We deliver tools and supplies to work sites that no road reaches, and our crews drive in with one van and one operator. We need a battery-powered six-rotor cargo drone that travels in the van and flies the last kilometres.

1. Volume: 300 aircraft a year.
2. Payload: 10 kg, hung from a ring of up to 8 mm wire and released in flight by radio. All structure must bear full thrust with this load aboard.
3. Hover time: 40 minutes without load, and 15 minutes with 10 kg.
4. Mass: 14.5 kg with batteries, without load.
5. Power: our chargers serve 12-cell, 44.4 V lithium packs.
6. Launch spot: everything, turning propellers included, stays within a circle of 2.25 m.
7. Stowed: 1,050 × 950 mm on the van floor and 650 mm high, with nothing taken off but the load.
8. Setting up: one person, no tools, five minutes from van to ready.
9. Loading: a load 400 mm wide and 130 mm high must fit under the aircraft while it stands on flat ground.
10. View: daylight and thermal pictures, from straight ahead to straight down.
11. Weather: rain, and −20 to +40 °C.
12. Repair: any one arm with its motor can be changed with hand tools while the other five stay in place.
13. The maker is a builder of light plastic and metal equipment. Its moulds may have slides only square to their sides, and no unscrewing cores. Assembly is by hand.

## Design

**1. Loads first.** The parts add up to about 15.6 kg before cables, so I size for 25.6 kg at take-off. In hover each rotor lifts 25.6 × 9.81 / 6 = 42 N. For the structure I take a peak of 118 N a rotor. All six then give 708 / 25.6 = 27.7 N for each kilogram aboard, so the payload pulls with about 280 N. For landing I take twice the weight on four legs, 126 N each.

**2. Propellers of 600 mm on a 1,404 mm motor circle.** Ideal hover power is 325 W a rotor. At an overall efficiency of 0.63 the aircraft draws about 3,100 W loaded and 1,470 W empty.
- 500 mm propellers need a fifth more power: 33 minutes empty from the same packs.
- 700 mm propellers with the same 102 mm between tips need a circle of 1,604 mm and sweep 2,304 mm, which is too wide for the launch spot.

The chosen set sweeps 2,004 mm.

**3. Arms that fold sideways, in a ring.** Unfolded arms are too long for the van. Folded up, a pod stands over 870 mm high. Folded down, it hangs about 60 mm above the ground beside the skids, and lift acts about the hinge's own axis. A vertical pivot carries lift across its lugs instead.

The hinge is 336 mm from the centre and turns 115°, which puts the folded motors 432 mm out. A hinge at 230 mm would leave the pods more than 950 mm across both ways. A clip on each neighbour catches the folded tube. The price is that the arms must be folded round together.

**4. A lock that closes by hand.** The joint sees 118 N × 366 mm = 43 N m. The hinge base has a threaded half shell, the knuckle swings into it, and a ribbed sleeve screws over both. All three share a 1:10 taper, so the sleeve wedges them together. It clears the shell after 5.75 turns of 4 mm pitch. An O-ring in its plain nose brakes it against vibration. I estimate that the joint bears 68 N m, still to be tested. These pieces are glass-filled nylon. The sleeve's thread is cut on a lathe, since the moulds have no unscrewing cores.

**5. Arm tubes and body.** Inner tubes are 40 × 37 mm carbon and outer tubes 30 × 27 mm. At the upper root-screw hole the inner tube sees at most 118 × 551 / 1,425 mm³ = 46 MPa, before the notch. The hole's edge sees three times that or more, to be checked against the tube maker's strength. Aluminium tubes of the same size would add about 0.6 kg.

Each tube sits 86 mm deep in the moulded body. Four of the six sockets lie at 60° to the mould, where no slide may run. So each socket is a trough at the root and a vault at the mouth, cored from above and below and then drilled in one line. Lift presses the tube up into the vault and down into the trough.

**6. Motor pods.** The motor drives the propeller directly. Loaded hover needs at most 517 W / 398 rad/s = 1.3 N m, against 1.5 rated. At 6,200 rpm I estimate 2.9 N m against a peak of 3, which leaves almost nothing. The torque must be measured on a stand; above 3, the aircraft needs a stronger motor or a lower top speed. Two 698 bearings carry the rotor, and its 118 N of thrust is well under a quarter of their static rating.

The pod is two aluminium die castings split on the tube's axis. They clamp the tube, and the finned lower half cools the speed controller. The steel flux ring is pressed on the aluminium cap with at least 0.06 mm. At −20 °C the cap shrinks 0.03 mm more than the ring, which leaves 0.03 mm. Whether that alone carries the motor's 3 N m has to be worked out; if not, the ring must be glued as well.

**7. Folding blades.** Moulded nylon blades turn on steel bushes between a milled hub and a bar, so each pivot is held on both sides. An O-ring keeps a blade where it is folded. The blades' stress from 59 N of lift each and from spinning at 6,200 rpm, and their fatigue, are not yet calculated.

**8. Load under the legs.** Legs and skids are 20 × 16 mm carbon tube. Landing bends a leg at its socket to 126 N × 166 mm / 464 mm³ = 45 MPa. Four clamps on the legs carry the battery tray, and the cargo cradle hangs 62 mm below it on spacers. The clamps hold by friction: each needs about 96 N along the leg.

The cradle is 2.66 mm sheet. I estimate 110 MPa at 280 N, to be tested; 1.9 mm would take about 216 MPa, above the alloy's yield of 193. An aircraft part should bear 1.5 times its peak load, here 420 N. The release is rated 50 kg, or 490 N; a 30 kg one, at 294 N, would stand only 5% above the peak. Its pin pushes 100 N. Sliding under 98 N in hover takes about 39 N at first, with friction of 0.2 at the ring and in the guides. Once its tip leaves the far guide, the pin bears on the other as a lever: the forces on it add up to about 3 × 98 N, and sliding takes 59 N, which would leave a 60 N pin no margin. The release is still to be tried with 98 N on its pin.

The camera's tilt servo gives 0.1 N m. A 130 g camera 10 mm out of balance needs 0.013.

**9. Power and leads.** Two 12-cell packs of 11 Ah hold 977 Wh. Loaded hover takes 70 A, 35 A through each 90 A plug. Each arm has its own 60 A fuse and plug. The loom lies as a helix inside the tubes and pays out as the arm folds. There is no main switch: pulling both plugs isolates the aircraft. That saves mass and leaves the duty to the operator. A short ahead of the arm fuses could start a fire, so each pack has a slow 125 A fuse built in at its plus pole. The flight controller reads only the sum of both packs. It holds that to 180 A and lets 300 A pass for 2 s. Shared evenly, this is 90 A a pack, 72% of the fuse's rating, and 150 A for 2 s, 1.2 times the rating, which a slow fuse bears. If one pack drops out, the other's fuse bears the 70 A of loaded hover, but 180 A would be 1.44 times its rating and could open it in flight. So each pack needs its own current sensor, and the controller must drop the limit to 90 A when one fails. The pack's maker must match the fuse's breaking capacity to the pack's short-circuit current at 50.4 V.

**10. Rain.** Foam gaskets seal canopy and board cover, rubber collars close the sockets, and bungs shut the tube roots. Water that enters at a fold leaves by a drain in the inner tube. The motors are open, since a fan in the cap draws air through the winding. The packs and their plugs lie open under the body; their makers must confirm that they bear rain, and what the packs give at −20 °C.

**Making**
- Body, hinge parts, clips, blades and leg fittings: PA6-GF30, moulded; tube seats and pivots of the arms are drilled in jigs, and the lock sleeve is bored and threaded on a lathe.
- Canopy: ASA, moulded.
- Pod halves: A380, die cast, drilled, powder coated.
- Motor post, cap, shaft, flux ring, spacers and bushes: turned.
- Hub and bar: 6061, milled and anodised.
- Tray, cradle and boom: 5052 sheet, laser cut; cradle and boom are bent.
- Deck: routed laminate.
- Gaskets and bungs: cut from sheet or strip. Collars and feet: moulded rubber.
- Bought: carbon tubes, stators, magnets, bearings, controllers, packs, plugs, camera, release, avionics.

**Assembly**
1. Build and balance each bell, then fit it to its post and pod top.
2. Bond and pin knuckle to outer tube; join the arm at its hinge; run the sleeve on.
3. Thread the loom and close the pod round the tube.
4. Fit power board, current sensor and battery leads in the body; close the cover.
5. Push in the arms, fix each with two screws, and plug them in.
6. Fit legs, clamps and skids, then tray, camera and cradle.
7. Fit deck, avionics and canopy; strap in the packs.
8. Test without blades, then fit the propellers.

To change an arm, take off canopy and deck, pull its power and signal plugs and undo two screws. On two arms, also unplug the antenna's lead or peel off the satellite receiver.

**Check against the brief**
- Volume: 300 a year makes 1,800 of each arm part, within reach of one mould or die each; whether these pay is not costed, and must be before they are ordered.
- Payload: 8 mm wire fits the release's 10 mm slot; strength to be tested. Release and cradle need a proof load of 1.5 × 280 = 420 N, each leg clamp one of 1.5 × 96 = 144 N along its leg once its nylon has crept, each arm socket one of 1.5 × 118 N × 522 mm = 92 N m, and each fold joint one of 1.5 × 43 = 65 N m, close to the 68 I estimate. That 5% is too little for a guess: the joint must be recalculated for damp nylon at +40 °C, and its shell thickened if it falls short. The plugs' limit of 180 A leaves a steady thrust of about 1.9 times the loaded weight.
- Hover with 10 kg: about 19 minutes to flat packs by calculation; to be tested.
- Hover without load: missed. The packs are flat at about 40 minutes, before a reserve or the cables' mass. Larger packs must make up for both; their size has to be worked out once the cables are weighed, and adds to the mass. They must still fit under the board cover. Together with the cables they may add at most 25.6 × 1.5 / 1.3 − 25.6 = 3.9 kg, or loaded hover exceeds the motors' rated torque.
- Mass: missed, at about 15.6 kg before cables and larger packs. I see no cheap way to save 1.1 kg and what these two add, so I ask the buyer: how much more than 14.5 kg would do?
- Chargers: met, 12 cells and 44.4 V.
- Launch spot: met, 2,004 of 2,250 mm.
- Stowed: met, about 945 × 848 × 550 mm with blades folded, within 1,050 × 950 × 650.
- Setting up: no tools needed; five minutes to be tested, as the arms move together.
- Loading: met. The cradle's foot is 151 mm up, and the legs are 457 mm apart at 130 mm height.
- View: met, 25° up to 90° down.
- Weather: open. The press fit's grip and the packs' output at −20 °C are not shown; rain, open motors and heat to be tested.
- Repair: met, any one arm comes off with hand tools, and the other five stay.
- Tooling: met, the angled sockets need no slides, and the sleeve's thread no unscrewing core.

**Not yet in the model that follows**
- Larger packs: these can wait for a first aircraft, on which the cables are weighed.
- A current sensor for each pack: needed before the first flight.

design.py (build123d, millimetres) builds the pieces and their assembly, and ends with product, the parts list, where each made piece names the folder of its shop programs. Its other words: bodies: what moves as one, the first standing still; joins: how the copies of a body hold; joints: a tree, each at 0 in the pose drawn; stops: copies that meet at the end of a range; cables: drawn only; order: each copy with the way it comes from, and how far; show: about six seconds of the product at work; limbs: a latch, tab or flap that bends as part of its piece; carries: the load of its use; yearly: how many are made in a year; spec: the ratings, loads, sizes and flows of such a product; drives: what moves each axis; tools: tool points with their payload; balances: it walks, flies, swims or balances; tolerances: datums, sizes and fits that matter, by piece. Part 1 of 3:

FILE: design.py
"""Six-rotor folding cargo drone: 10 kg payload, 1404 mm motor diagonal."""
import math
from functools import cache

from build123d import *


# ---- Layout. Stations are measured along an arm from the middle of the body.
ARMS = range(6)
ARM_STEP = 60
ARM_Z = 470
SOCKET_R = 180
HINGE_AT = 336
MOTOR_AT = 702
FOLD = 115
DRAFT = 1
RUBBER_GRIP = 0.975

# ---- Body, about the height of the arms
SOCKET_HALF, SOCKET_NOSE_HALF = 34, 46
WAIST = (144, 63)
BODY_HALF_H, BODY_WALL = 30, 2.6
FLOOR_TOP, FLOOR_T = 24.5, 2.5
RIM_W = 3.2
RIB_ROOT, RIB_TIP, RIB_FOOT, RIB_CHAMFER = 2.5, 1.3, -40, 13
SOCKET_RIB_Y, BULKHEADS, NOSE_POST_Y = 22, (122, 140, 161), 48
SOCKET_WALL, SOCKET_WEB, SOCKET_CORE, SOCKET_THROAT, SOCKET_DRAIN = 2.6, 12, 39.5, 35, 101
NOSE_TEETH, TOOTH_FROM = (13, 26, 39), 166
WELL_R, WELL_WALL, WELL_FOOT, LEDGE_TOP, LEDGE_OPENING, LEDGE_DUCT_R = 92, 2.6, -53, -22, 78, 68
# Station and side of the two screws that draw an arm onto the places where its lift bears: up at the mouth, down at the root
ROOT_SCREWS, ROOT_PAD_Z, ROOT_PAD_D, ROOT_WASHER = ((151, 1), (111, -1)), 25, 10, (9, 3.2, 0, 0.8)
PORT_W, PORT_FOOT = 18, 12
BUNG_T, BUNG_GRIP, PORT_LEAD_D, PORT_LEAD_X, PORT_LEAD_Z = 10, 0.2, 3, 4, 28
GROMMET_Z, GROMMET_HOLE, GROMMET_R, GROMMET_WALL = -46, 9, 92.2, 2.4
GROMMET_ANGLES = (174, 186, 160, 200, 262)  # both packs' plus, both packs' minus, camera and release
CANOPY_SCREW_R, CANOPY_SEATS, SEAT_T, SEAL_WASHER_T = 170, (35.5, 35.5, 35.5, 35.5, 39, 39), 2.5, 1
GASKET_T, GASKET_GAP = 3, 2  # foam, squeezed by a third when the canopy's bosses seat
DECK, DECK_Z, DECK_SCREW, DECK_SLOT = (110, 220, 2), 32, (20, 102), (40, 30, 36, 10)
BOARD, BOARD_TOP, BOARD_SCREW = (104, 2.4), -27, 46
PLUG_R, PLUG_HOOD, PLUG_BOOT, TERMINAL_H, LUG_T, LUG_L = 27, 11, 10, 11, 1.2, 22
TERMINALS = ((-44, 9), (-44, -9), (-14, 44), (-14, -44))  # each pack's plus, then each pack's minus
SENSOR, SENSOR_X, SENSOR_Z, SENSOR_WINDOW, SENSOR_SCREW = (14, 44, 29), -76, -44.5, (28, 9), 16
TERMINAL_LEGS, TERMINAL_LEG_D = [(x, y) for x in (0, -4, 4) for y in (0, -4, 4)], 2
XT60, XT60_POLE, XT60_PIN, XT90 = (16, 8, 24), 3.6, 4.5, (22, 11, 42)  # Amass XT60 and XT90 plug pairs
COVER_R, COVER_T, COVER_SCREW_R, COVER_GASKET_R, BREATHER = 93.5, 3, 83, 89, (12, 4, 0.3)
LOOM_D, ARM_BUNG_T = 9, 8

# ---- Canopy. Roofs: height at x = 0 on the centre line, fall across, fall to the rear, sag at the ends.
CANOPY_WALL, CANOPY_HALF_L = 2, 179
WING_ROOF, FRONT_ROOF, CREASE_ROOF, REAR_ROOF = (61, 0.13, 0, 16), (83, 0.22, 0, 32), (114, 0.64, 0.43, 32), (89, 0.32, 0.07, 20)
SHOULDER = ((-200, 113), (-40, 133), (10, 131), (33, 119), (200, 78))
SHOULDER_Z, SHOULDER_LEAN = 40, 0.7
SPINE_TOP, SPINE_SAG, SPINE_HALF, SPINE_WAIST, SPINE_CROWN, SPINE_LEAN = 78, 36, 57, 9, 2, 0.9

# ---- Inner arm
INNER_SEAT, INNER_BORE, INNER_FROM = 40, 37, 94
INNER_D = INNER_SEAT - 0.1
RIVET_NUT, RIVET_NUT_SUNK, DRAIN_AT = (5, 3, -6.5, 0), 0.25, 205
COLLAR_D, COLLAR_L, COLLAR_RIBS = 56, 19, 44
ACCESSORY_SCREWS = (220, 236, 252)
PUCK_D, PUCK_H, PUCK_HEADING, SADDLE_TOP = 44, 12, -30, 26
ANTENNA_L, ANTENNA_AT, ANTENNA_DROOP = 85, 269, 20
SMA_D, SMA_PITCH, SMA_L, SMA_NUT, COAX_D, COAX_R = 6.35, 0.706, 8, (8, 2), 2, 16.4  # RP-SMA, 1/4-36

# ---- Fold joint, about the hinge station
PIVOT_Y, PIVOT_HOLE, CLIP_Y, CLIP_HOLE = -32, 5.1, 33, 3.2
KNUCKLE_SEAT = 30.16  # 1 3/16 in drill
BASE_D, BASE_FROM, BASE_STOP, BASE_SCREWS = 45.6, -60, -5, (-49, -26)
BAND_HALF, BAND_Y = 8, 23.2
LUG_IN, LUG_OUT, PIVOT_SEAT, PIVOT_BOSS_D = 19, 25, 21.5, 12
LUG_PLAN = ((8, 0), (10, -42), (-12, -43), (-21, -35), (-21, -22), (-8, -10), (-8, 0))
FAN_POCKETS, FAN_FROM, FAN_TO, FAN_OPEN = (80, 118, 156, 194), 7.5, (19, 19, 18, 13), 24
CLIP_BOSS_HALF = 17
# Half shell, knuckle and sleeve share one 1:10 taper, so that the sleeve wedges the first two together
TAPER, TAPER_TO, NOSE_SEAT, BUTT_GAP = 0.1, 64, 38.6, 0.02
SHELL_BORE, SHELL_TO = 35.24, 46
THREAD_D, THREAD_PITCH, THREAD_CREST, THREAD_FROM, THREAD_TURNS, THREAD_FOOT = 45, 4, 1.2, 12, 9, 39.4
THREAD_PLAY = 0.18  # taken up on one flank when the sleeve is tight
KNUCKLE_D, KNUCKLE_NOSE_D, KNUCKLE_FULL_FROM = 35.2, 38.4, 12
SLEEVE_RING, RING_AT = (36, 1.5), 80  # the O-ring brakes the sleeve in its plain nose, where the thread never comes
KNUCKLE_GROOVES = (20, 28, 36, 44)  # core out the wall under the sleeve
TUBE_PIN, TUBE_PIN_AT = (3, 6), 53  # two spring pins clock the tube and back up its glue
TAIL_L, TAIL_W = 11, 6
SLEEVE_FROM, SLEEVE_TO, SLEEVE_D, SLEEVE_NOSE_D = 24, 88, 54, 44
SLEEVE_RIBS, SLEEVE_RIB_SPAN = 36, (29, 71)
SLEEVE_GROOVE_D, SLEEVE_GROOVE_W, SLEEVE_RELIEF, SLEEVE_LEAD_IN = 45.4, 1.5, (45, 52), 1
SLEEVE_TURNS = 5.75
OUTER_D, OUTER_BORE, OUTER_FROM = 30, 27, 5
CLIP_T, CLIP_REACH, CLIP_JAW, CLIP_JAW_FROM, CLIP_EAR, CLIP_BARB, CLIP_FLEX = 12, 55.5, 2.8, 35.5, 5, 2.2, 5
CLIP_ANGLES, CLIP_CATCH, CLIP_SWING = (35, 165, 175, 178, 12, 12), 40, (5, 180)

# ---- Motor pod, about the motor's axis at the height of the tube
POD_R, POD_WALL, CAST_DRAFT = 36, 2, 2
POD_TOP, POD_RIM, POD_FOOT, FIN_FOOT = 16, 18, -17, -22.5
BARREL_R, BARREL_FROM, BARREL_BAND, TUBE_STOP = 17.5, -83, (18.7, 4), -42
NECK = ((-20, 29), (-44, 15))
NOSE_X, NOSE_HALF, NOSE_TOP, NOSE_LEAN = 42, 18, 12, 15
EAR_XS, EAR_Y, EAR_H = (-73, -64), 21.5, 6.5
POD_FACE = 0.6  # the halves stand apart, so that the clamp screws squeeze the tube
HEEL, HEEL_Y, HEEL_FACE = (16, 2), 24.5, 0.1  # the ears meet on heels outside their screws, and lever the barrel onto the tube
POD_GASKET_T, POD_GASKET_FROM, POD_BOSS_D, LIMITER_D = 1.5, -58, 10.8, 6  # two washers in the gasket take the screws' force, and set its squeeze
POD_SCREW, LOCK_SCREWS, LOCK_BOSS_Z, LOCK_HOLE = (18, 25), (-73, -50), 19.5, 3.1  # the lock screws seat on their bosses, and pin the tube's wall
FIN_XS = range(-57, 31, 6)
LENS, LENS_DROP = (32, 14, 6, 1.6), 9.6
LAMP_BOARD, LAMP_POLE = (26, 10, 1), 1
PHASE_R, PHASE_ANGLES, PHASE_D, PHASE_HOLE, ESC_SIZE, ESC_X = 28.3, (163, 180, 197), 3.4, 5, (44, 38, 13), -1
MR60, MR60_POLE, MR60_AT = (21, 8, 12), 6.5, (8, -6)  # Amass MR60 plug on its board socket

# ---- Motor
BELL_D, RING_D, RING_BORE, RING_Z = 72, 71, 68, (20, 41.5)
CAP_STEP, CAP_TOP, FAN_SLOTS, FAN_SLOT_W = 44.5, 46, 16, 5.6
FAN_EYE_R, CAP_BOSS_R, CAP_BOSS_Z, SPIGOT_BORE, SPIGOT_PRESS = 20, 16.5, 40, 63, 0.09
STATOR_D, STATOR_BORE, STATOR_Z, SLOTS, POLES, AIR_GAP = 62, 26, (23, 38), 24, 28, 0.4
FLANGE_D, FLANGE_T, POST_TOP, POST_SCREW_R, POST_SCREW_ANGLES = 44, 4, 39.2, 18, (0, 120, 240)
SHAFT_D, BEARING_D, BEARING_W, BEARING_ZS = 8, 19, 6, (16, 32)  # 698 bearings
BEARING_SEAT, JOURNAL_D = BEARING_D - 0.005, SHAFT_D - 0.01  # middle of K7 and of g6: the inner rings slide on, and are clamped
SHAFT_FOOT, SHAFT_HEAD_D, SHAFT_HEAD_H, SHAFT_WASHER_T = 16.5, 12, 2, 1

# ---- Propeller, 600 across
BLADE_PIVOT, BLADE_TOE, BLADE_EDGE, BLADE_SWING = 30, 3, 0.9, (213, 232)
HUB_W, HUB_DISC_D, HUB_T, HUB_PAD, PILLAR_D, HUB_SCREW_X, HUB_BLEND = 18, 34, 4.8, 3, 13, 12.5, 4.5
ROOT_D, ROOT_FACE_D, ROOT_T, ROOT_RIM_T, WASHER_T, BUSH_D, BUSH_BORE = 26, 18, 8, 4.4, 0.5, 7, 4.2
ROOT_PLAY, BLADE_RING, BLADE_RING_GROOVE = 0.15, (11, 2), 1.45  # the O-ring is squeezed 20%, and sets the blade's friction
BAR_T, BAR_SINK, BAR_SINK_D, BAR_POCKET, BAR_POCKET_X = 4.5, 1.9, 8, (20, 4.4, 1.5), 4
HUB_TOP = CAP_TOP + HUB_T
PAD_TOP = HUB_TOP + HUB_PAD  # the pads lift the blades' drooping edges clear of the bell
BAR_Z = PAD_TOP + ROOT_T + 2 * WASHER_T + ROOT_PLAY
BLADE_Z = PAD_TOP + WASHER_T + ROOT_T / 2
# From the pivot: station, leading edge, trailing edge, pitch angle, thickness
BLADE_ROWS = ((5, 10, -10, 0, 5.9), (14, 12, -15, 3, 5.9), (26, 13, -23, 12, 5.6), (45, 15, -31, 18, 4.8), (72, 17, -33, 18, 3.9),
              (110, 17, -30, 14.5, 3.4), (160, 15, -23, 11, 2.8), (205, 12, -17, 9, 2.3), (243, 9, -12, 7.5, 1.9), (270, 6, -9, 7, 1.5))

# ---- Landing gear
LEG_D, LEG_BORE, LEG_LIP = 20, 16, 17.8
LEG_SEAT, LEG_SPLAY, LEG_X, LEG_Y = 20.2, 24, 106, 75
LEG_FLANGE, LEG_SCREW = (40, 54, 4), (9, 19.5)
FITTING_D, FITTING_FLAT = 27, 14.5
LEG_STOP, SOCKET_L, SOCKET_BOLT = 8, 46, 32
TEE_HALF, TEE_H, TEE_STOP, TEE_BOLT = 22, 46, 13.5, 33
SKID_L, FOOT_D, FOOT_L, FOOT_END, FOOT_GROOVE, FOOT_RIBS = 570, 32, 72, 5, 11, 20
PAD_Z = ARM_Z + RIB_FOOT
SKID_Z = FOOT_D / 2
LEG_RUN = (PAD_Z - SKID_Z) / math.cos(math.radians(LEG_SPLAY))
LEG_L = LEG_RUN - LEG_STOP - TEE_STOP
SKID_X = LEG_X + LEG_RUN * math.sin(math.radians(LEG_SPLAY))

# ---- Battery tray and load
SHEET, CRADLE_SHEET, BEND_R = 1.9, 2.66, 3  # 0.075 and 0.105 in sheet; the cradle bears the payload at full thrust
TRAY, TRAY_Z, LOAD_X = (284, 184), 296, 132
SHELF_T, SHELF_W, CLAMP_H, CLAMP_EAR, CLAMP_BOLTS = 5, 29, 32, 21, (6, 21)
PACK, PACK_Y, PACK_PAD = (190, 76, 64), 39, (40, 150, 2)
STRAP_X, STRAP_W, STRAP_T = 58, 25, 1.5
SPACER_D, SPACER_L, SPACER_BORE = 14, 62, 6.6
CRADLE_W, CRADLE_DROP, CRADLE_ARCH, CRADLE_WINDOW = 190, 75, (66, 48), (44, 90, 100)
CRADLE_Z = TRAY_Z - SHEET - SPACER_L
BOOM_W, BOOM_FLANGE, BOOM_SCREWS, BOOM_WINDOW = 76, 14, ((28, 0), (28, -97)), (44, 70)
CAMERA_Y, CAMERA_SCREW, CAMERA_DROP, DAMPER = -190, 22, 60, (14, 12)
BOOM_GROMMET_Y = -130
RELEASE_SCREW, RELEASE_BODY, RELEASE_FLANGE, RELEASE_TOP = 24, (64, 28), (72, 60, 8), 28
PIN_D, PIN_DROP, PIN_HALF, PIN_TRAVEL = 8, 19, 10, 16


def tan(degrees):
    return math.tan(math.radians(degrees))


def polar(r, degrees):
    return r * math.cos(math.radians(degrees)), r * math.sin(math.radians(degrees))


def corners(x, y):
    return [(x, y), (-x, y), (-x, -y), (x, -y)]


def spot(frame, *point):
    """Where a point of a frame lies."""
    return [round(v, 4) for v in (frame * Pos(*point)).position]


def way(frame, *direction):
    """Where a direction of a frame points."""
    return [round(v, 6) for v in (frame * Pos(*direction)).position - frame.position]


def socket_frame(k):
    """Arm k in the body: x along the tube."""
    return Rot(0, 0, ARM_STEP * k)


# ---- Shapes that several pieces use

def inset(points, by):
    """An anticlockwise polygon with each side moved inward."""
    moved = []
    for before, here, after in zip(points[-1:] + points[:-1], points, points[1:] + points[:1]):
        u, v = (Vector(here) - Vector(before)).normalized(), (Vector(after) - Vector(here)).normalized()
        shift = Vector(-u.Y - v.Y, u.X + v.X) * (by / (1 + u.dot(v)))
        moved.append((here[0] + shift.X, here[1] + shift.Y))
    return moved


def faceted(*loops):
    """A solid with flat sides through like polygons."""
    sides = [[a[i - 1], a[i], b[i], b[i - 1]] for a, b in zip(loops, loops[1:]) for i in range(len(a))]
    return Solid(Shell([Face(Wire.make_polygon(side)) for side in (loops[0], loops[-1], *sides)])).fix()


def tapered(points, *levels):
    """A solid through the polygon at levels of (height, inset)."""
    points = list(points)
    if sum(a[0] * b[1] - a[1] * b[0] for a, b in zip(points, points[1:] + points[:1])) < 0:
        points.reverse()
    return faceted(*[[(x, y, z) for x, y in inset(points, by)] for z, by in levels])


def turned(profile, axis=Axis.Z):
    """A solid of revolution from (radius, place along the axis) points."""
    points = [(r, 0, a) if axis == Axis.Z else (a, 0, r) for r, a in profile]
    return Solid.revolve(Face(Wire.make_polygon(points)), 360, axis)


def peg(d, z0, z1, draft=0.0):
    """A round boss or core pin, d across at z0, that narrows toward z1."""
    return turned([(0, z0), (d / 2, z0), (d / 2 - abs(z1 - z0) * tan(draft), z1), (0, z1)])


def rod(d, x0, x1):
    return turned([(0, x0), (d / 2, x0), (d / 2, x1), (0, x1)], Axis.X)


def block(x0, x1, y0, y1, z0, z1):
    return Solid.make_box(x1 - x0, y1 - y0, z1 - z0, Plane(origin=(x0, y0, z0)))


def rib(a, b, z_root, z_tip, root, tip):
    """A drafted rib from a to b."""
    across = Vector(a[1] - b[1], b[0] - a[0]).normalized() * (root / 2)
    plan = [(p[0] + s * across.X, p[1] + s * across.Y) for p, s in ((a, -1), (b, -1), (b, 1), (a, 1))]
    return tapered(plan, (z_root, 0), (z_tip, (root - tip) / 2))


TAP_PITCH = {3: 0.5, 4: 0.7, 5: 0.8}


def hole(at, along, d, depth, tap=0, sink=0):
    """A drilled hole; tap is the length of its thread and sink the diameter of its countersink, if it has one."""
    return dict(at=list(at), along=list(along), d=d, depth=depth, tap=tap, sink=sink)


def drilled_out(holes):
    """What the drills and taps take away."""
    solids = []
    for h in holes:
        r, sink = (h["d"] - TAP_PITCH[h["d"]]) / 2 if h["tap"] else h["d"] / 2, h["sink"] / 2
        mouth = [(r, h["tap"]), (h["d"] / 2, h["tap"]), (h["d"] / 2, -0.5)] if h["tap"] else [(r, sink - r), (sink, 0), (sink, -0.5)] if sink else [(r, -0.5)]
        solids.append(Plane(h["at"], z_dir=h["along"]).location * turned([(0, -0.5), (0, h["depth"] + 0.6 * r), (r, h["depth"]), *mouth]))
    return solids


def trapezoid(d, crest):
    """A 30 degree thread section whose crest lies on d."""
    foot = THREAD_FOOT / 2
    half = crest / 2 + (d / 2 - foot) * tan(15)
    return [(foot, -half), (d / 2, -crest / 2), (d / 2, crest / 2), (foot, half)]


def thread_turn(section, x):
    """One right-handed turn about X of a section of (radius, offset along X), starting at -y."""
    path = Edge.make_helix(THREAD_PITCH, THREAD_PITCH, THREAD_D / 2)
    face = Face(Wire.make_polygon([(r, 0, a) for r, a in section]))
    return Plane((x, 0, 0), x_dir=(0, -1, 0), z_dir=(1, 0, 0)).location * Solid.sweep(face, Wire([path]), is_frenet=True)


# ---- Body and canopy

def body_plan():
    centre, along = Vector(polar(SOCKET_R, ARM_STEP)), Vector(polar(1, ARM_STEP + 90))
    quarter = [(SOCKET_R, SOCKET_HALF), WAIST, tuple(centre - along * SOCKET_HALF)[:2], tuple(centre + along * SOCKET_NOSE_HALF)[:2]]
    half = quarter + [(-x, y) for x, y in reversed(quarter)]
    return half + [(-x, -y) for x, y in half]


BODY_PLAN = body_plan()
NOSE_Y = -BODY_PLAN[3][1]
NOSE_POST = spot(socket_frame(1), BULKHEADS[1], NOSE_POST_Y, 0)[:2]
FLOOR_UNDER = FLOOR_TOP - FLOOR_T
LEDGE_UNDER = LEDGE_TOP - FLOOR_T
LEG_BOSSES = [(x + dx, y + dy) for x, y in corners(LEG_X, LEG_Y) for dx, dy in corners(*LEG_SCREW)]
CANOPY_SCREWS = [(*polar(CANOPY_SCREW_R, ARM_STEP * k), CANOPY_SEATS[k]) for k in ARMS]
COVER_SCREWS = [polar(COVER_SCREW_R, ARM_STEP * (k + 0.5)) for k in ARMS]
COVER_TOP = WELL_FOOT - GASKET_GAP
SENSOR_SCREWS = [(SENSOR_X, SENSOR_SCREW), (SENSOR_X, -SENSOR_SCREW)]
LEDGE_DUCT, SENSOR_LEAD = polar(LEDGE_DUCT_R, GROMMET_ANGLES[-1]), (SENSOR_X, 7)
# Each socket is drilled in one line: a throat for the plug, and the seat down to the tube's stop, with a lead-in
BODY_HOLES = [hole((*polar(SOCKET_R, k * ARM_STEP), 0), (*polar(-1, k * ARM_STEP), 0), d, SOCKET_R - to, sink=sink)
              for k in ARMS for d, to, sink in ((SOCKET_THROAT, WELL_R - 4, 0), (INNER_SEAT, INNER_FROM, INNER_SEAT + 2))]


def hull(z0, z1, by=0.0):
    """The body's outline between two heights; its walls lean in by the draft."""
    return tapered(BODY_PLAN, (z0, by + z0 * tan(DRAFT)), (z1, by + z1 * tan(DRAFT)))


def nose_port():
    return tapered([(x, y + NOSE_Y + 3) for x, y in corners(PORT_W / 2, 7)], (PORT_FOOT, 1), (BODY_HALF_H + 1, 0))


def well_room():
    return peg(2 * WELL_R, FLOOR_TOP + 1, LEDGE_TOP, DRAFT)


def notch_outline(width, depth):
    """A round top over drafted sides."""
    with BuildSketch() as outline:
        Circle(width / 2)
        with Locations((0, -depth / 2)):
            Trapezoid(width + 2 * depth * tan(DRAFT), depth, 90 - DRAFT)
    return outline.sketch


def grommet_notch():
    """Open at the well's foot, so that a lead goes in with its lug and plug on."""
    with BuildPart() as notch:
        extrude(Plane.YZ * notch_outline(GROMMET_HOLE, GROMMET_Z - WELL_FOOT + 1), amount=4, both=True)
    return notch.part


def socket_cores():
    """What the mould leaves open in a socket: the trough from above, the vault from below, and pockets over the vault."""
    def between(a, b, half):
        return [((a + b) / 2 + x, y) for x, y in corners((b - a) / 2, half)]

    ring_at, face, deep = BULKHEADS[0], RIB_ROOT / 2, BODY_HALF_H + 1
    with BuildPart() as channel:
        extrude(Plane.YZ * notch_outline(SOCKET_CORE, deep), amount=SOCKET_R)
    trough = (Rot(180, 0, 0) * channel.part & tapered(between(WELL_R - 6, ring_at - face, 30), (-deep, 0.6), (FLOOR_TOP + 0.5, 0))) - peg(2 * INNER_FROM + 4.4, -deep, deep, 0.6)
    vault = channel.part & tapered(between(ring_at + face, SOCKET_R - BODY_WALL + deep * tan(DRAFT), 30), (-deep, 0), (deep, 2 * deep * tan(DRAFT)))
    walls = [*BULKHEADS, SOCKET_R - RIM_W]
    pockets = [tapered(between(a + face, b - face, SOCKET_RIB_Y - face), (SOCKET_WEB, 0.25), (FLOOR_TOP + 0.5, 0)) - rod(INNER_SEAT + 2 * SOCKET_WALL, 0, SOCKET_R) for a, b in zip(walls, walls[1:])]
    return [trough, vault, *pockets]


def body_rib_lines():
    lines = []
    for k in ARMS:
        turn = Rot(0, 0, ARM_STEP * k)
        lines += [(spot(turn, WELL_R - 4, y, 0), spot(turn, SOCKET_R, y, 0)) for y in (-SOCKET_RIB_Y, SOCKET_RIB_Y)]
        lines.append((spot(turn, BULKHEADS[0], -SOCKET_RIB_Y, 0), spot(turn, BULKHEADS[0], SOCKET_RIB_Y, 0)))

    x0, x1, y0, y1 = LEG_X - LEG_SCREW[0], LEG_X + LEG_SCREW[0], LEG_Y - LEG_SCREW[1], LEG_Y + LEG_SCREW[1]
    tie = spot(socket_frame(1), spot(socket_frame(-1), x0, y1, 0)[0], -SOCKET_RIB_Y, 0)
    quarter = [((x0 / 2, y0 / 2), (x0, y0)), ((x0, y0), (x1, y0)), ((x1, y0), WAIST), (tie, (x0, y1)), ((x0, y1), (WAIST[0], y1)), ((x0, y0), (x0, y1)), ((x1, SOCKET_RIB_Y), (x1, y1)),
               (spot(socket_frame(1), BULKHEADS[1], SOCKET_RIB_Y - 1, 0), NOSE_POST), *[((x, TOOTH_FROM), (x, -NOSE_Y)) for x in NOSE_TEETH]]
    lines += [((sx * a[0], sy * a[1]), (sx * b[0], sy * b[1])) for sx, sy in corners(1, 1) for a, b in quarter]
    return lines + [line for s in (1, -1) for line in (((-NOSE_POST[0], s * NOSE_POST[1]), (NOSE_POST[0], s * NOSE_POST[1])), ((0, s * WELL_R), (0, -s * NOSE_Y)))]


@cache
def make_body(drilled=True):
    rim = RIM_W + BODY_HALF_H * tan(DRAFT)
    insert_bosses = [(x, y, seat - SEAT_T) for x, y, seat in CANOPY_SCREWS] + [(x, y, DECK_Z) for x, y in corners(*DECK_SCREW)]
    board_bosses, half = corners(BOARD_SCREW, BOARD_SCREW), SOCKET_RIB_Y - 0.3
    with BuildPart() as ribs:
        add([rib(a, b, FLOOR_UNDER + 0.5, RIB_FOOT, RIB_ROOT, RIB_TIP) for a, b in body_rib_lines()])
        add(tapered(BODY_PLAN, (RIB_FOOT - 1, RIB_CHAMFER), (-BODY_HALF_H, 0.8), (FLOOR_TOP, 1.8)), mode=Mode.INTERSECT)
        add(peg(2 * WELL_R + WELL_WALL, FLOOR_TOP, WELL_FOOT, DRAFT), mode=Mode.SUBTRACT)
    with BuildPart() as socket:
        add(rod(INNER_SEAT + 2 * SOCKET_WALL, WELL_R - 6, BULKHEADS[0]))
        add(block(WELL_R - 6, SOCKET_R - 1.5, -half, half, -SOCKET_WEB, FLOOR_UNDER + 0.9))
        add(peg(2 * WELL_R + WELL_WALL, FLOOR_TOP, WELL_FOOT, DRAFT), mode=Mode.SUBTRACT)
    with BuildPart() as body:
        add(hull(-BODY_HALF_H, BODY_HALF_H))
        add([hull(-BODY_HALF_H - 1, FLOOR_UNDER, BODY_WALL), tapered(BODY_PLAN, (FLOOR_TOP, rim + 0.1), (BODY_HALF_H + 1, rim))], mode=Mode.SUBTRACT)
        # Well for the power board, open above and below a ledge
        add(peg(2 * (WELL_R + WELL_WALL), FLOOR_UNDER + 0.5, WELL_FOOT, DRAFT))
        add([well_room(), peg(2 * WELL_R - 1.8, WELL_FOOT - 1, LEDGE_UNDER, DRAFT)], mode=Mode.SUBTRACT)
        with BuildSketch(Plane.XY.offset(LEDGE_TOP)):
            RectangleRounded(LEDGE_OPENING, LEDGE_OPENING, 8)
            with Locations(LEDGE_DUCT):
                Circle(8)
            with Locations(SENSOR_LEAD):
                Circle(4)
            with Locations(*SENSOR_SCREWS):
                Circle(1.7)
        extrude(amount=-FLOOR_T, mode=Mode.SUBTRACT)
        # Ribs, and the arms' sockets between them
        add([*ribs.solids(), *[socket_frame(k) * socket.part for k in ARMS]])
        add([socket_frame(k) * core for core in socket_cores() for k in ARMS], mode=Mode.SUBTRACT)
        # Bosses, and pads for the screws that hold the arms
        add([*[Pos(at) * turned([(0, BOARD_TOP), (3.4, BOARD_TOP), (3.6, LEDGE_TOP - 1), (3.4, LEDGE_TOP + 5), (0, LEDGE_TOP + 5)]) for at in board_bosses],
             *[Pos(at) * peg(9, LEDGE_UNDER + 1, COVER_TOP, DRAFT) for at in COVER_SCREWS],
             *[socket_frame(k + 0.5) * rib((COVER_SCREW_R + 3, 0), (WELL_R, 0), LEDGE_UNDER + 1, WELL_FOOT + 2, RIB_ROOT, RIB_TIP) for k in ARMS],
             *[Pos(at) * peg(4.6, FLOOR_UNDER + 0.5, RIB_FOOT, 0.7) for at in corners(*NOSE_POST)],
             *[Pos(at) * peg(12, FLOOR_UNDER + 0.5, RIB_FOOT, DRAFT) for at in LEG_BOSSES],
             *[Pos(x, y) * peg(8.8, FLOOR_UNDER + 0.2 - 1.2 * (math.hypot(x, y) > BULKHEADS[2]), top, DRAFT) for x, y, top in insert_bosses],
             *[socket_frame(k) * Pos(x, 0, 0) * peg(ROOT_PAD_D + 0.4, side * 20.5, side * ROOT_PAD_Z, 2 * DRAFT) for k in ARMS for x, side in ROOT_SCREWS]])
        # Cored holes and drains, the grommets' notches, and the cable port in the nose
        add([*[Pos(at) * peg(2.3, BOARD_TOP - 1, LEDGE_TOP + 6) for at in board_bosses],
             *[Pos(at) * pin for at in COVER_SCREWS for pin in (peg(2.3, COVER_TOP - 1, COVER_TOP + 11), peg(4.4, LEDGE_TOP + 0.5, COVER_TOP + 13, DRAFT))],
             *[Pos(at) * pin for at in LEG_BOSSES for pin in (peg(3.6, RIB_FOOT - 1, RIB_FOOT + 13), peg(7.4, FLOOR_TOP + 1, RIB_FOOT + 15, DRAFT))],
             *[Pos(x, y) * peg(4, top + 1, FLOOR_TOP - 0.5) for x, y, top in insert_bosses],
             *[Rot(0, 0, a) * Pos(GROMMET_R, 0, GROMMET_Z) * grommet_notch() for a in GROMMET_ANGLES],
             *[socket_frame(k) * Pos(x, 0, 0) * peg(3.4, side * (ROOT_PAD_Z + 1), side * 18) for k in ARMS for x, side in (*ROOT_SCREWS, (SOCKET_DRAIN, -1))], nose_port()], mode=Mode.SUBTRACT)
        if drilled:
            add(drilled_out(BODY_HOLES), mode=Mode.SUBTRACT)
    return body.part


def roof(top, fall, rake, sag, under):
    """All that lies below one curved facet of the canopy's right half."""
    def z(y):
        return top - under - rake * y - sag * (y / CANOPY_HALF_L) ** 2 + 10 * fall
    end = CANOPY_HALF_L + 15
    arc = Edge.make_three_point_arc((-10, -end, z(-end)), (-10, 0, z(0)), (-10, end, z(end)))
    legs = Wire.make_polygon([(-10, end, z(end)), (-10, end, -30), (-10, -end, -30), (-10, -end, z(-end))], close=False)
    return Solid.extrude(Face(Wire([arc, *legs.edges()])), Vector(210, 0, -210 * fall))


def spine_section(y, under):
    along = (y / CANOPY_HALF_L) ** 2
    half, z = SPINE_HALF - SPINE_WAIST * along - under / 2, SPINE_TOP - SPINE_SAG * along - under
    foot = half + 20 * SPINE_LEAN
    crown = Edge.make_three_point_arc((-half, y, z), (0, y, z + SPINE_CROWN), (half, y, z))
    return Wire([crown, *Wire.make_polygon([(half, y, z), (foot, y, z - 20), (-foot, y, z - 20), (-half, y, z)], close=False).edges()])


@cache
def canopy_form(wall=0.0):
    """The canopy as a solid, or with a wall, the room inside it."""
    under, foot = wall * 1.08, BODY_HALF_H + GASKET_GAP - bool(wall)
    flank = [[(-5, SHOULDER[0][0], z), *[(x - wall * 0.6 - (z - SHOULDER_Z) * SHOULDER_LEAN, y, z) for y, x in SHOULDER], (-5, SHOULDER[-1][0], z)] for z in (22, 110)]
    with BuildPart() as half:
        add(faceted(*flank))
        add(roof(*FRONT_ROOF, under), mode=Mode.INTERSECT)
        add(roof(*CREASE_ROOF, under * 1.15) + roof(*REAR_ROOF, under), mode=Mode.INTERSECT)
        add(roof(*WING_ROOF, under))
        split(bisect_by=Plane.YZ.offset(42))
    with BuildPart() as form:
        add(half.part)
        mirror(half.part, Plane.YZ)
        add(Solid.make_loft([spine_section(y, under) for y in (-190, -95, 0, 95, 190)]))
        add(faceted(*[[(x, y, z) for y, z in ((-185, 15), (185, 15), (185, 28), (100, 55), (0, 66), (-100, 55), (-185, 28))] for x in (-45, 45)]))
        add(hull(foot, 110, wall), mode=Mode.INTERSECT)
    return form.part


@cache
def make_canopy():
    with BuildPart() as room:
        add(canopy_form(CANOPY_WALL))
        add([Pos(x, y) * peg(15.6, seat + 15, seat - SEAT_T, DRAFT) for x, y, seat in CANOPY_SCREWS], mode=Mode.SUBTRACT)
    with BuildPart() as canopy:
        add(canopy_form())
        add([room.part, *[Pos(x, y, seat) * turned([(0, -SEAT_T - 1), (2.1, -SEAT_T - 1), (2.1, 0), (3.8, 0), (4.3, 15), (0, 15)]) for x, y, seat in CANOPY_SCREWS]], mode=Mode.SUBTRACT)
    return canopy.part


GASKET_OUT = inset(BODY_PLAN, BODY_HALF_H * tan(DRAFT))
GASKET_IN = inset(GASKET_OUT, RIM_W)


@cache
def make_canopy_gasket():
    with BuildPart() as gasket:
        with BuildSketch():
            Polygon(*GASKET_OUT, align=None)
            Polygon(*GASKET_IN, align=None, mode=Mode.SUBTRACT)
        extrude(amount=GASKET_T)
    return gasket.part


@cache
def make_port_bung():
    """Fills the port in the nose, and carries the gasket across it."""
    half = PORT_W / 2 + BUNG_GRIP
    with BuildPart() as bung:
        with BuildSketch():
            Polygon((1 - half, PORT_FOOT), (half - 1, PORT_FOOT), (half, BODY_HALF_H), (-half, BODY_HALF_H), align=None)
            with Locations((PORT_LEAD_X, BODY_HALF_H), (-PORT_LEAD_X, BODY_HALF_H)):
                SlotCenterToCenter(2 * (BODY_HALF_H - PORT_LEAD_Z), PORT_LEAD_D, rotation=90, mode=Mode.SUBTRACT)
        extrude(amount=BUNG_T)
    return bung.part


@cache
def make_deck():
    with BuildPart() as deck:
        with BuildSketch():
            RectangleRounded(DECK[0], DECK[1], 20)
            with Locations(*corners(*DECK_SCREW)):
                Circle(1.7, mode=Mode.SUBTRACT)
            with Locations(*corners(*DECK_SLOT[:2])):
                SlotOverall(*DECK_SLOT[2:], rotation=90, mode=Mode.SUBTRACT)
        extrude(amount=DECK[2])
    return deck.part


@cache
def make_power_board():
    with BuildPart() as board:
        with BuildSketch():
            RectangleRounded(BOARD[0], BOARD[0], 4)
            with Locations(*corners(BOARD_SCREW, BOARD_SCREW)):
                Circle(1.6, mode=Mode.SUBTRACT)
            with PolarLocations(PLUG_R, len(ARMS)), Locations((0, XT60_POLE), (0, -XT60_POLE)):
                Circle(XT60_PIN / 2, mode=Mode.SUBTRACT)
            with Locations(*TERMINALS), Locations(*TERMINAL_LEGS):
                Circle(TERMINAL_LEG_D / 2, mode=Mode.SUBTRACT)
        extrude(amount=BOARD[1])
    return board.part


@cache
def make_board_cover():
    with BuildPart() as cover:
        with BuildSketch():
            Circle(COVER_R)
            with Locations(*COVER_SCREWS):
                Circle(1.7, mode=Mode.SUBTRACT)
            Circle(BREATHER[1] / 2, mode=Mode.SUBTRACT)
        extrude(amount=COVER_T)
    return cover.part


@cache
def make_cover_gasket():
    return ring(2 * COVER_R, 2 * COVER_GASKET_R, 0, GASKET_T)


# ---- Arms

INNER_TO = HINGE_AT + BASE_STOP
BASE_SIDES = ((0, 1), (1, 0), (-1, 0))
FRONT_ARMS, PUCK_ARM, ANTENNA_ARM = (4, 5), 5, 1
ANTENNA_SIDE = polar(1, 180 + ANTENNA_DROOP)
OUTER_TO = MOTOR_AT + TUBE_STOP - HINGE_AT - 0.5


def rivet_nut_places(front):
    """Station and side of the M3 rivet nuts in an inner tube; the front tubes have three more for accessories."""
    return [*[(x, 0, side) for x, side in ROOT_SCREWS], *[(HINGE_AT + x, y, z) for x in BASE_SCREWS for y, z in BASE_SIDES], *[(x, 0, 1) for x in ACCESSORY_SCREWS if front]]


def wall_holes(places, outside):
    return drilled_out([hole((x, y * outside / 2, z * outside / 2), (0, -y, -z), d, 3) for x, y, z, d in places])


@cache
def inner_tube(front, antenna):
    """Its drain lies outside the root collar"""
    places = [*[(*at, RIVET_NUT[0]) for at in rivet_nut_places(front)], (DRAIN_AT, 0, -1, 3), *[(ANTENNA_AT, *ANTENNA_SIDE, SMA_D + 0.15)] * antenna]
    with BuildPart() as tube:
        with BuildSketch(Plane.YZ.offset(INNER_FROM)):
            Circle(INNER_D / 2)
            Circle(INNER_BORE / 2, mode=Mode.SUBTRACT)
        extrude(amount=INNER_TO - INNER_FROM)
        add(wall_holes(places, INNER_D), mode=Mode.SUBTRACT)
    return tube.part


@cache
def make_outer_tube():
    """Its holes are drilled in one jig, and stand the motor upright."""
    places = [*[(TUBE_PIN_AT, s, 0, TUBE_PIN[0]) for s in (1, -1)], *[(MOTOR_AT - HINGE_AT + x, 0, 1, LOCK_HOLE) for x in LOCK_SCREWS]]
    with BuildPart() as tube:
        with BuildSketch(Plane.YZ.offset(OUTER_FROM)):
            Circle(OUTER_D / 2)
            Circle(OUTER_BORE / 2, mode=Mode.SUBTRACT)
        extrude(amount=OUTER_TO - OUTER_FROM)
        add(wall_holes(places, OUTER_D), mode=Mode.SUBTRACT)
    return tube.part


def arm_bung(antenna):
    """Shuts the inner tube's root against rain, and grips the loom; the knife slit that lets it over the loom is left out"""
    with BuildPart() as bung:
        with BuildSketch():
            Circle(INNER_BORE / 2 / RUBBER_GRIP)
            Circle(LOOM_D / 2, mode=Mode.SUBTRACT)
            if antenna:
                with PolarLocations(COAX_R + 3, 1, start_angle=180 + ANTENNA_DROOP):
                    SlotCenterToCenter(6, COAX_D, mode=Mode.SUBTRACT)
        extrude(amount=ARM_BUNG_T)
    return bung.part


@cache
def make_arm_bung():
    return arm_bung(False)


@cache
def make_antenna_bung():
    return arm_bung(True)


@cache
def make_root_collar():
    r, bore = COLLAR_D / 2, INNER_D / 2 * RUBBER_GRIP
    with BuildPart() as collar:
        add(turned([(bore, 0), (r, 0), (r, COLLAR_L - 3), (r - 3, COLLAR_L), (bore, COLLAR_L)], Axis.X))
        with BuildSketch(Plane.YZ.offset(2)):
            with PolarLocations(r, COLLAR_RIBS):
                Rectangle(2.2, 1.8)
        extrude(amount=COLLAR_L, mode=Mode.SUBTRACT)
    return collar.part


BASE_HOLES = [hole((x, y * BASE_D / 2, z * BASE_D / 2), (0, -y, -z), 3.4, 5) for x in BASE_SCREWS for y, z in BASE_SIDES]
BASE_HOLES += [hole((0, PIVOT_Y, LUG_OUT), (0, 0, -1), PIVOT_HOLE, 2 * LUG_OUT + 2), hole((BASE_FROM, 0, 0), (1, 0, 0), INNER_SEAT, BASE_STOP - BASE_FROM),
               hole((-BUTT_GAP, 0, 0), (-1, 0, 0), 31, -BASE_STOP, sink=33)]  # the last breaks the edge that the loom bends over


def taper_r(x):
    return (NOSE_SEAT + (TAPER_TO - x) * TAPER) / 2


@cache
def make_hinge_base(drilled=True):
    r, root = BASE_D / 2, taper_r(SLEEVE_FROM - 2)
    with BuildPart() as shell:
        add(turned([(0, -1), (root - 0.4, -1), (root, SLEEVE_FROM - 2), (taper_r(SHELL_TO - 0.8), SHELL_TO - 0.8), (taper_r(SHELL_TO) - 0.5, SHELL_TO), (0, SHELL_TO)], Axis.X))
        ridge = trapezoid(THREAD_D, THREAD_CREST)
        for n in range(THREAD_TURNS):
            add(thread_turn(ridge, THREAD_FROM + (n - 0.5) * THREAD_PITCH) & block(0, SHELL_TO - 0.8, -2, 30, -30, 30))
        add(block(-2, 60, -30, 0, -30, 30), mode=Mode.SUBTRACT)
    with BuildPart() as lug:
        add(tapered(LUG_PLAN, (LUG_IN, 0), (LUG_OUT, 0.15)))
        fillet([e for e in lug.edges() if e.center().Y < -30 and abs(e.center().Z - (LUG_IN + LUG_OUT) / 2) < 1], 6)
        add(tapered([(x, y + BAND_Y / 2 - 0.5) for x, y in corners(BAND_HALF + 0.3, BAND_Y / 2 + 0.5)], (0, 0), (LUG_OUT, 0.45)))
        add(block(-10, 10, -2, 0, -1, LUG_IN), mode=Mode.SUBTRACT)
        add(rib((0, BAND_Y - 2), (0, CLIP_Y), 0, CLIP_BOSS_HALF, 4.4, 3.8))
        add(Pos(0, CLIP_Y) * peg(11, 0, CLIP_BOSS_HALF, DRAFT))
        add(block(-1, 1, CLIP_Y + 4, CLIP_Y + 5.5, 0, 1.5))  # gate pad
        add(Pos(0, CLIP_Y) * peg(CLIP_HOLE, -1, CLIP_BOSS_HALF + 1), mode=Mode.SUBTRACT)
        add(Pos(sum(BASE_SCREWS) / 2, 0) * peg(14, r - 3, r + 1, 8))
        pockets = [tapered([(x, y + y0) for x, y in corners(5.4, half)], (3, 0.45), (LUG_OUT + 1, 0)) - rod(2 * root + 0.1, -10, 10) for y0, half in ((16, 5.2), (5.4, 3.6))]
        pockets.append(tapered([(x, y - 6) for x, y in corners(5.4, 5.2)], (PIVOT_SEAT, 0.1), (LUG_OUT + 1, 0)))
        for angle, reach in zip(FAN_POCKETS, FAN_TO):
            fan = [polar(FAN_FROM, angle - FAN_OPEN / 3), polar(reach, angle - FAN_OPEN / 2), polar(reach, angle + FAN_OPEN / 2), polar(FAN_FROM, angle + FAN_OPEN / 3)]
            pockets.append(Pos(0, PIVOT_Y) * tapered(fan, (PIVOT_SEAT + 0.2, 0.15), (LUG_OUT + 1, 0)))
        add(pockets, mode=Mode.SUBTRACT)
    with BuildPart() as base:
        add(turned([(0, BASE_FROM), (r - 0.6, BASE_FROM), (r, BASE_FROM + 0.6), (r, -BUTT_GAP), (0, -BUTT_GAP)], Axis.X))
        add(shell.part)
        add(lug.part)
        mirror(lug.part, Plane.XY)
        # Web between the lugs: the knuckle's tail stops on it when the arm is folded
        add(block(-TAIL_L - 0.5, -PIVOT_BOSS_D / 2 - 1, PIVOT_Y + TAIL_W / 2, -10, -LUG_IN - 1, LUG_IN + 1))
        # The tube's seat is cored with draft, and drilled to size
        seat = INNER_SEAT / 2
        add(turned([(0, BASE_FROM - 1), (seat + 0.5, BASE_FROM - 1), (seat + 0.5, BASE_FROM), (seat - 0.2, BASE_FROM + 0.7), (seat - 1.2, BASE_STOP), (15.4, BASE_STOP + 2.1),
                    (15.3, -BUTT_GAP), (SHELL_BORE / 2, -BUTT_GAP), (SHELL_BORE / 2, SHELL_TO + 1), (0, SHELL_TO + 1)], Axis.X), mode=Mode.SUBTRACT)
        with Locations((0, PIVOT_Y)):
            add(peg(9.4, LUG_OUT + 1, PIVOT_SEAT, 2), mode=Mode.SUBTRACT)
        with BuildSketch(Plane.XY.offset(-PIVOT_SEAT)):
            with Locations((0, PIVOT_Y)):
                RegularPolygon(4.1, 6, major_radius=False)
        extrude(amount=-4, mode=Mode.SUBTRACT)
        if drilled:
            add(drilled_out(BASE_HOLES), mode=Mode.SUBTRACT)
    return base.part


KNUCKLE_HALF_H = LUG_IN - 0.2
KNUCKLE_HOLES = [hole((0, PIVOT_Y, KNUCKLE_HALF_H), (0, 0, -1), PIVOT_HOLE, 2 * KNUCKLE_HALF_H + 2),
                 hole((SLEEVE_TO - 1, 0, 0), (-1, 0, 0), KNUCKLE_SEAT, SLEEVE_TO - 1 - OUTER_FROM),
                 *[hole((TUBE_PIN_AT, s * taper_r(TUBE_PIN_AT), 0), (0, -s, 0), TUBE_PIN[0], TUBE_PIN[1] + 1) for s in (1, -1)]]


@cache
def make_hinge_knuckle(drilled=True):
    r, nose, seat, pin = KNUCKLE_D / 2, KNUCKLE_NOSE_D / 2, KNUCKLE_SEAT / 2, PIVOT_HOLE / 2 - 0.1
    floor, full, end = SLEEVE_RING[0] / 2, KNUCKLE_FULL_FROM + 4, SLEEVE_TO - 1
    with BuildPart() as lug:
        add(Pos(0, PIVOT_Y) * peg(PIVOT_BOSS_D, 0, KNUCKLE_HALF_H, 0.6))
        add(block(-PIVOT_BOSS_D / 2, 0, PIVOT_Y - 1, PIVOT_Y + 1, 0, 1.5))  # gate pad
        add(rib((1.9, PIVOT_Y), (1.9, -8), 0, 14, 3.4, 2.9))
        add(rib((4, PIVOT_Y - 1), (15, -13), 0, 11, 3, 2.6))
        add(tapered([(2, PIVOT_Y), (4.5, PIVOT_Y), (14, -14), (2, -14)], (0, 0), (1.2, 0.1)))
        add(Pos(0, PIVOT_Y) * Rot(0, 0, FOLD + 180) * rib((0, 0), (TAIL_L, 0), 0, 12, TAIL_W, TAIL_W - 0.3))
    with BuildPart() as knuckle:
        add(turned([(0, 0), (r, 0), (r, KNUCKLE_FULL_FROM - 1), (taper_r(full), full), (nose, TAPER_TO + (NOSE_SEAT - KNUCKLE_NOSE_D) / TAPER),
                    (nose, RING_AT - 1.1), (floor, RING_AT - 1), (floor, RING_AT + 1), (nose, RING_AT + 1.1), (nose, end - 2), (nose - 0.8, end), (0, end)], Axis.X))
        # The edge of each groove that faces the sleeve as it goes on is sloped
        add([turned([(r + 0.4, x - 1.6), (taper_r(x) - 0.5, x - 1.9), (taper_r(x) + 0.5, x - 3.6), (taper_r(x) + 0.5, x + 2.1), (r + 0.4, x + 1.8)], Axis.X) for x in KNUCKLE_GROOVES], mode=Mode.SUBTRACT)
        # Bed for the threaded half shell
        bed = turned([(r, 1), (30, 1), (30, SHELL_TO + 1.5), (r, SHELL_TO + 0.5)], Axis.X)
        add(bed & Solid.extrude(Face(Wire.make_polygon([(0, 0.5, 0), (0, -0.6, 32), (0, 32, 32), (0, 32, -32), (0, -0.6, -32)])), Vector(60, 0, 0)).moved(Pos(0, -0.05)), mode=Mode.SUBTRACT)
        add(lug.part)
        mirror(lug.part, Plane.XY)
        # Pivot and tube seat are cored, and drilled to size
        add([Pos(0, PIVOT_Y) * turned([(0, -LUG_IN), (pin, -LUG_IN), (pin - 0.2, 0), (pin, LUG_IN), (0, LUG_IN)]),
             turned([(0, -1), (14.5, -1), (14.5, 0), (13.4, 0.7), (13, 2), (13, OUTER_FROM - 0.7), (seat - 0.95, OUTER_FROM), (seat - 0.1, SLEEVE_TO - 1.6), (seat + 0.5, SLEEVE_TO - 1), (seat + 0.5, SLEEVE_TO), (0, SLEEVE_TO)], Axis.X)], mode=Mode.SUBTRACT)
        if drilled:
            add(drilled_out(KNUCKLE_HOLES), mode=Mode.SUBTRACT)
    return knuckle.part

SLEEVE_INSIDE = [(taper_r(SLEEVE_FROM) + 0.5, SLEEVE_FROM), (taper_r(SLEEVE_FROM + 0.5), SLEEVE_FROM + 0.5), (NOSE_SEAT / 2, TAPER_TO), (NOSE_SEAT / 2, SLEEVE_TO)]
RELIEF_R, LEAD_IN_TO = SLEEVE_GROOVE_D / 2 + 0.1, SLEEVE_RELIEF[1] + SLEEVE_LEAD_IN / tan(30)


@cache
def make_lock_sleeve(turned_out=True):
    r, (rib_from, rib_to), (relief_from, relief_to) = SLEEVE_D / 2, SLEEVE_RIB_SPAN, SLEEVE_RELIEF
    inside = SLEEVE_INSIDE if turned_out else [(taper_r(SLEEVE_FROM) - 0.3, SLEEVE_FROM), (NOSE_SEAT / 2 - 0.25, TAPER_TO), (NOSE_SEAT / 2 - 0.5, SLEEVE_TO)]
    with BuildPart() as sleeve:
        add(turned([(r, SLEEVE_FROM), (r - 0.8, rib_to), (r - 2.2, rib_to + 1), (SLEEVE_NOSE_D / 2, SLEEVE_TO - 1), (SLEEVE_NOSE_D / 2 - 1, SLEEVE_TO), *reversed(inside)], Axis.X))
        if turned_out:
            edge = taper_r(LEAD_IN_TO)
            add(turned([(0, relief_from), (RELIEF_R, relief_from), (RELIEF_R, relief_to), (edge + SLEEVE_LEAD_IN, relief_to), (edge, LEAD_IN_TO), (0, LEAD_IN_TO)], Axis.X), mode=Mode.SUBTRACT)
            for n in range(2, THREAD_TURNS + 1):
                add(thread_turn(trapezoid(SLEEVE_GROOVE_D, SLEEVE_GROOVE_W), THREAD_FROM + THREAD_PLAY + (n - 0.5) * THREAD_PITCH) & rod(SLEEVE_D, 0, relief_to - 1), mode=Mode.SUBTRACT)
        flute = faceted(*[[(x, -w, floor), (x, w, floor), (x, w, r + 1), (x, -w, r + 1)] for x, w, floor in ((rib_from, 0.8, r - 1.3), (relief_to + 1, 1.05, r - 1.7), (TAPER_TO - 2, 1.15, r - 3), (rib_to + 8, 1.3, r - 3.3))])
        add([Rot(360 / SLEEVE_RIBS * (n + 0.5), 0, 0) * flute for n in range(SLEEVE_RIBS)], mode=Mode.SUBTRACT)
    return sleeve.part


CLIP_GAP = CLIP_BOSS_HALF + 0.02
CLIP_TOP = CLIP_GAP + CLIP_EAR
CLIP_HOLES = [hole((0, 0, s * CLIP_TOP), (0, 0, -s), CLIP_HOLE, CLIP_EAR + 2) for s in (1, -1)]
CLIP_SEAT = OUTER_D / 2 + 0.1
CLIP_ROOT = CLIP_REACH - CLIP_SEAT
# Honeycomb cells: x, z, radius
CLIP_CELLS = [*[(15, z, 4.6) for z in (-15.3, -5.1, 5.1, 15.3)], *[(24, z, 4.6) for z in (-10.2, 0, 10.2)], (24, -18, 2), (24, 17.4, 1.8), (29.3, 15.6, 1.8),
              *[(33.5, z, 4.4) for z in (-15.3, -5.6, 4)], (32, 11.3, 2), (40.4, -10.4, 1.9), (42.5, -16.8, 3.2), *[(x, -18.4, 2) for x in (50, 56, 62)]]


@cache
def make_arm_clip(drilled=True):
    """A stiff lower jaw carries the folded arm's tube; the upper one springs over it."""
    seat, back, lip, slit = CLIP_SEAT, CLIP_SEAT + CLIP_JAW, CLIP_REACH + 9, CLIP_BARB + 0.6
    lower = [(-CLIP_T / 2, -CLIP_TOP), (lip + 1.5, -CLIP_TOP + 0.4), (lip + 10.5, -CLIP_TOP - 1), (lip + 11.5, -seat - 4), (lip + 0.5, -seat), (CLIP_REACH - 6, -seat), (CLIP_ROOT, -6)]
    upper = [(CLIP_ROOT, seat - slit), (CLIP_JAW_FROM + 0.8, seat - slit), (CLIP_JAW_FROM, seat - slit / 2), (CLIP_JAW_FROM + 0.8, seat), (CLIP_REACH + 5.5, seat),
             (lip, seat - CLIP_BARB), (lip + 2, seat - CLIP_BARB), (lip + 12.5, seat + 4.3), (lip + 11.3, back + 3.9), (lip + 1, back - CLIP_BARB + 0.4), (CLIP_REACH + 5.5, back),
             (CLIP_JAW_FROM - 1, back), (24, CLIP_TOP - 1.5), (14, CLIP_TOP), (-CLIP_T / 2, CLIP_TOP)]
    with BuildPart() as half:
        with BuildSketch(Plane.XZ):
            Polygon(*lower, *upper, align=None)
            fillet([v for v in vertices() if 10 < v.X < CLIP_REACH + 6 and v.Y > back - 0.1], 8)
        extrude(amount=CLIP_T / 2)
        draft([f for f in half.faces() if abs(f.normal_at().Y) < 0.5], Plane.XZ, 0.6)
        add([Plane.XZ.location * Pos(x, z) * tapered([polar(r, 60 * n) for n in range(6)], (1.2, 0.15), (CLIP_T / 2 + 1, 0)) for x, z, r in CLIP_CELLS], mode=Mode.SUBTRACT)
    with BuildPart() as clip:
        add(half.part)
        mirror(half.part, Plane.XZ)
        add([block(-10, 8.5, -10, 10, -CLIP_GAP, CLIP_GAP), block(-10, 0, -10, 10, -30, 30) - peg(CLIP_T - 0.4, -31, 31)], mode=Mode.SUBTRACT)
        if drilled:
            add(drilled_out(CLIP_HOLES), mode=Mode.SUBTRACT)
    return clip.part


@cache
def make_puck_saddle():
    span = ACCESSORY_SCREWS[2] - ACCESSORY_SCREWS[0]
    with BuildPart() as saddle:
        with BuildSketch(Plane.XY.offset(SADDLE_TOP)):
            RectangleRounded(span + 10, 26, 8)
        extrude(amount=-12)
        add(rod(INNER_D, -30, 30), mode=Mode.SUBTRACT)
        with Locations((-span / 2, 0, SADDLE_TOP), (span / 2, 0, SADDLE_TOP)):
            CounterBoreHole(1.7, 3.2, 2.5)
    return saddle.part


# ---- Motor pod

NECK_PLAN = [*NECK, *[(x, -y) for x, y in reversed(NECK)]]
POD_SCREWS = [(POD_SCREW[0], s * POD_SCREW[1]) for s in (1, -1)]
EARS = [(x, s * EAR_Y) for x in EAR_XS for s in (1, -1)]
NOSE_FACE = Pos(NOSE_X, 0, 0) * Rot(0, 90 + NOSE_LEAN, 0) * Pos(LENS_DROP, 0, 0) * Rot(0, 0, 90)
BARREL_END = Pos(BARREL_FROM, 0, 0) * Rot(0, 2 * CAST_DRAFT, 0) * block(-20, 0, -30, 30, -5, 30)
POD_GATE = block(NOSE_X - 1, NOSE_X, -10, 10, POD_FACE, POD_FACE + 1.2)
POD_TOP_HOLES = [*[hole((x, y, EAR_H), (0, 0, -1), 3.4, EAR_H + 1) for x, y in EARS],
                 *[hole((x, y, POD_FACE), (0, 0, 1), 3, 11, tap=9) for x, y in POD_SCREWS],
                 *[hole((x, 0, LOCK_BOSS_Z), (0, 0, -1), 3, 8, tap=6.5) for x in LOCK_SCREWS],
                 *[hole((*polar(POST_SCREW_R, a), POD_TOP), (0, 0, -1), 3.4, 4) for a in POST_SCREW_ANGLES],
                 *[hole((*polar(PHASE_R, a), POD_TOP), (0, 0, -1), PHASE_HOLE, 4) for a in PHASE_ANGLES]]
POD_BASE_HOLES = [*[hole((x, y, -POD_FACE), (0, 0, -1), 3, EAR_H + 3, tap=EAR_H + 1) for x, y in EARS],
                  *[hole((x, y, -POD_FACE), (0, 0, -1), 3.4, 1 - POD_FOOT) for x, y in POD_SCREWS],
                  hole(spot(NOSE_FACE, 0, 0, 0), way(NOSE_FACE, 0, 0, -1), 4, 5)]


def pod_half(height, nose_height, nose_lean):
    """What top and base share, standing up from their parting face: outside, room inside."""
    lean, band, band_to = tan(CAST_DRAFT), BARREL_BAND[0], BARREL_FROM + BARREL_BAND[1]

    def nose(wall, top):
        back = NOSE_X - wall * 1.05
        return faceted(*[[(20, -w, z), (back - z * tan(nose_lean), -w, z), (back - z * tan(nose_lean), w, z), (20, w, z)]
                         for z in (-1, top) for w in (NOSE_HALF - wall - z * 2 * lean,)])

    with BuildPart() as outside:
        add(peg(2 * POD_R, 0, height, CAST_DRAFT))
        add(turned([(0, BARREL_FROM - 1), (band, BARREL_FROM - 1), (band, band_to), (BARREL_R, band_to + 1), (BARREL_R, -POD_R + 2.5), (0, -POD_R + 3.5)], Axis.X))
        add(tapered(NECK_PLAN, (0, 0), (13, 2)))
        add([nose(0, nose_height), POD_GATE])
        add(tapered([(x + sum(EAR_XS) / 2 + 0.2, y) for x, y in corners(8.6, EAR_Y + 4.3)], (0, 0), (EAR_H, 0.3)))
        add(tapered([(x + (EAR_XS[1] + NECK[1][0] + 8) / 2, y) for x, y in corners(16, BARREL_R + 2)], (0, 0), (3, 0.15)))
        add([block(-110, 50, -40, 40, -20, POD_FACE), BARREL_END], mode=Mode.SUBTRACT)
        with Locations(*[(sum(EAR_XS) / 2, s * HEEL_Y) for s in (1, -1)]):
            add(tapered(corners(HEEL[0] / 2, HEEL[1] / 2), (HEEL_FACE, (POD_FACE - HEEL_FACE) * lean), (POD_FACE, 0)))
    with BuildPart() as room:
        add(peg(2 * (POD_R - POD_WALL), -1, min(height, POD_TOP + 1) - POD_WALL - (height == POD_RIM), 3))
        add(turned([(0, BARREL_FROM - 1), (OUTER_D / 2 + 0.5, BARREL_FROM - 1), (OUTER_D / 2 + 0.5, BARREL_FROM + 1.5), (OUTER_D / 2, BARREL_FROM + 2.2), (OUTER_D / 2, TUBE_STOP), (13, TUBE_STOP + 0.3), (13, -25), (0, -24)], Axis.X))
        add(tapered(NECK_PLAN, (-1, POD_WALL), (10.5, POD_WALL + 2)))
        add(nose(POD_WALL, nose_height - POD_WALL))
        with Locations(*POD_SCREWS):
            add(peg(POD_BOSS_D, height, -2, CAST_DRAFT), mode=Mode.SUBTRACT)
    return outside.part - room.part


@cache
def make_pod_top(drilled=True):
    with BuildPart() as pod:
        add(pod_half(POD_RIM, NOSE_TOP, 2 * CAST_DRAFT))
        with Locations(*[(x, 0) for x in LOCK_SCREWS]):
            add(peg(8.4, BARREL_R - 1.5, LOCK_BOSS_Z, 5))
        # Seat and pilot ring for the stator post
        add([peg(FLANGE_D + 0.2, POD_RIM + 1, POD_TOP), peg(16, POD_TOP + 1, 10),
             turned([(FLANGE_D / 2 + 2.5, POD_TOP), (POD_R - 3.5, POD_TOP), (POD_R - 3.2, POD_RIM + 1), (FLANGE_D / 2 + 2.2, POD_RIM + 1)])], mode=Mode.SUBTRACT)
        if drilled:
            add(drilled_out(POD_TOP_HOLES), mode=Mode.SUBTRACT)
    return pod.part
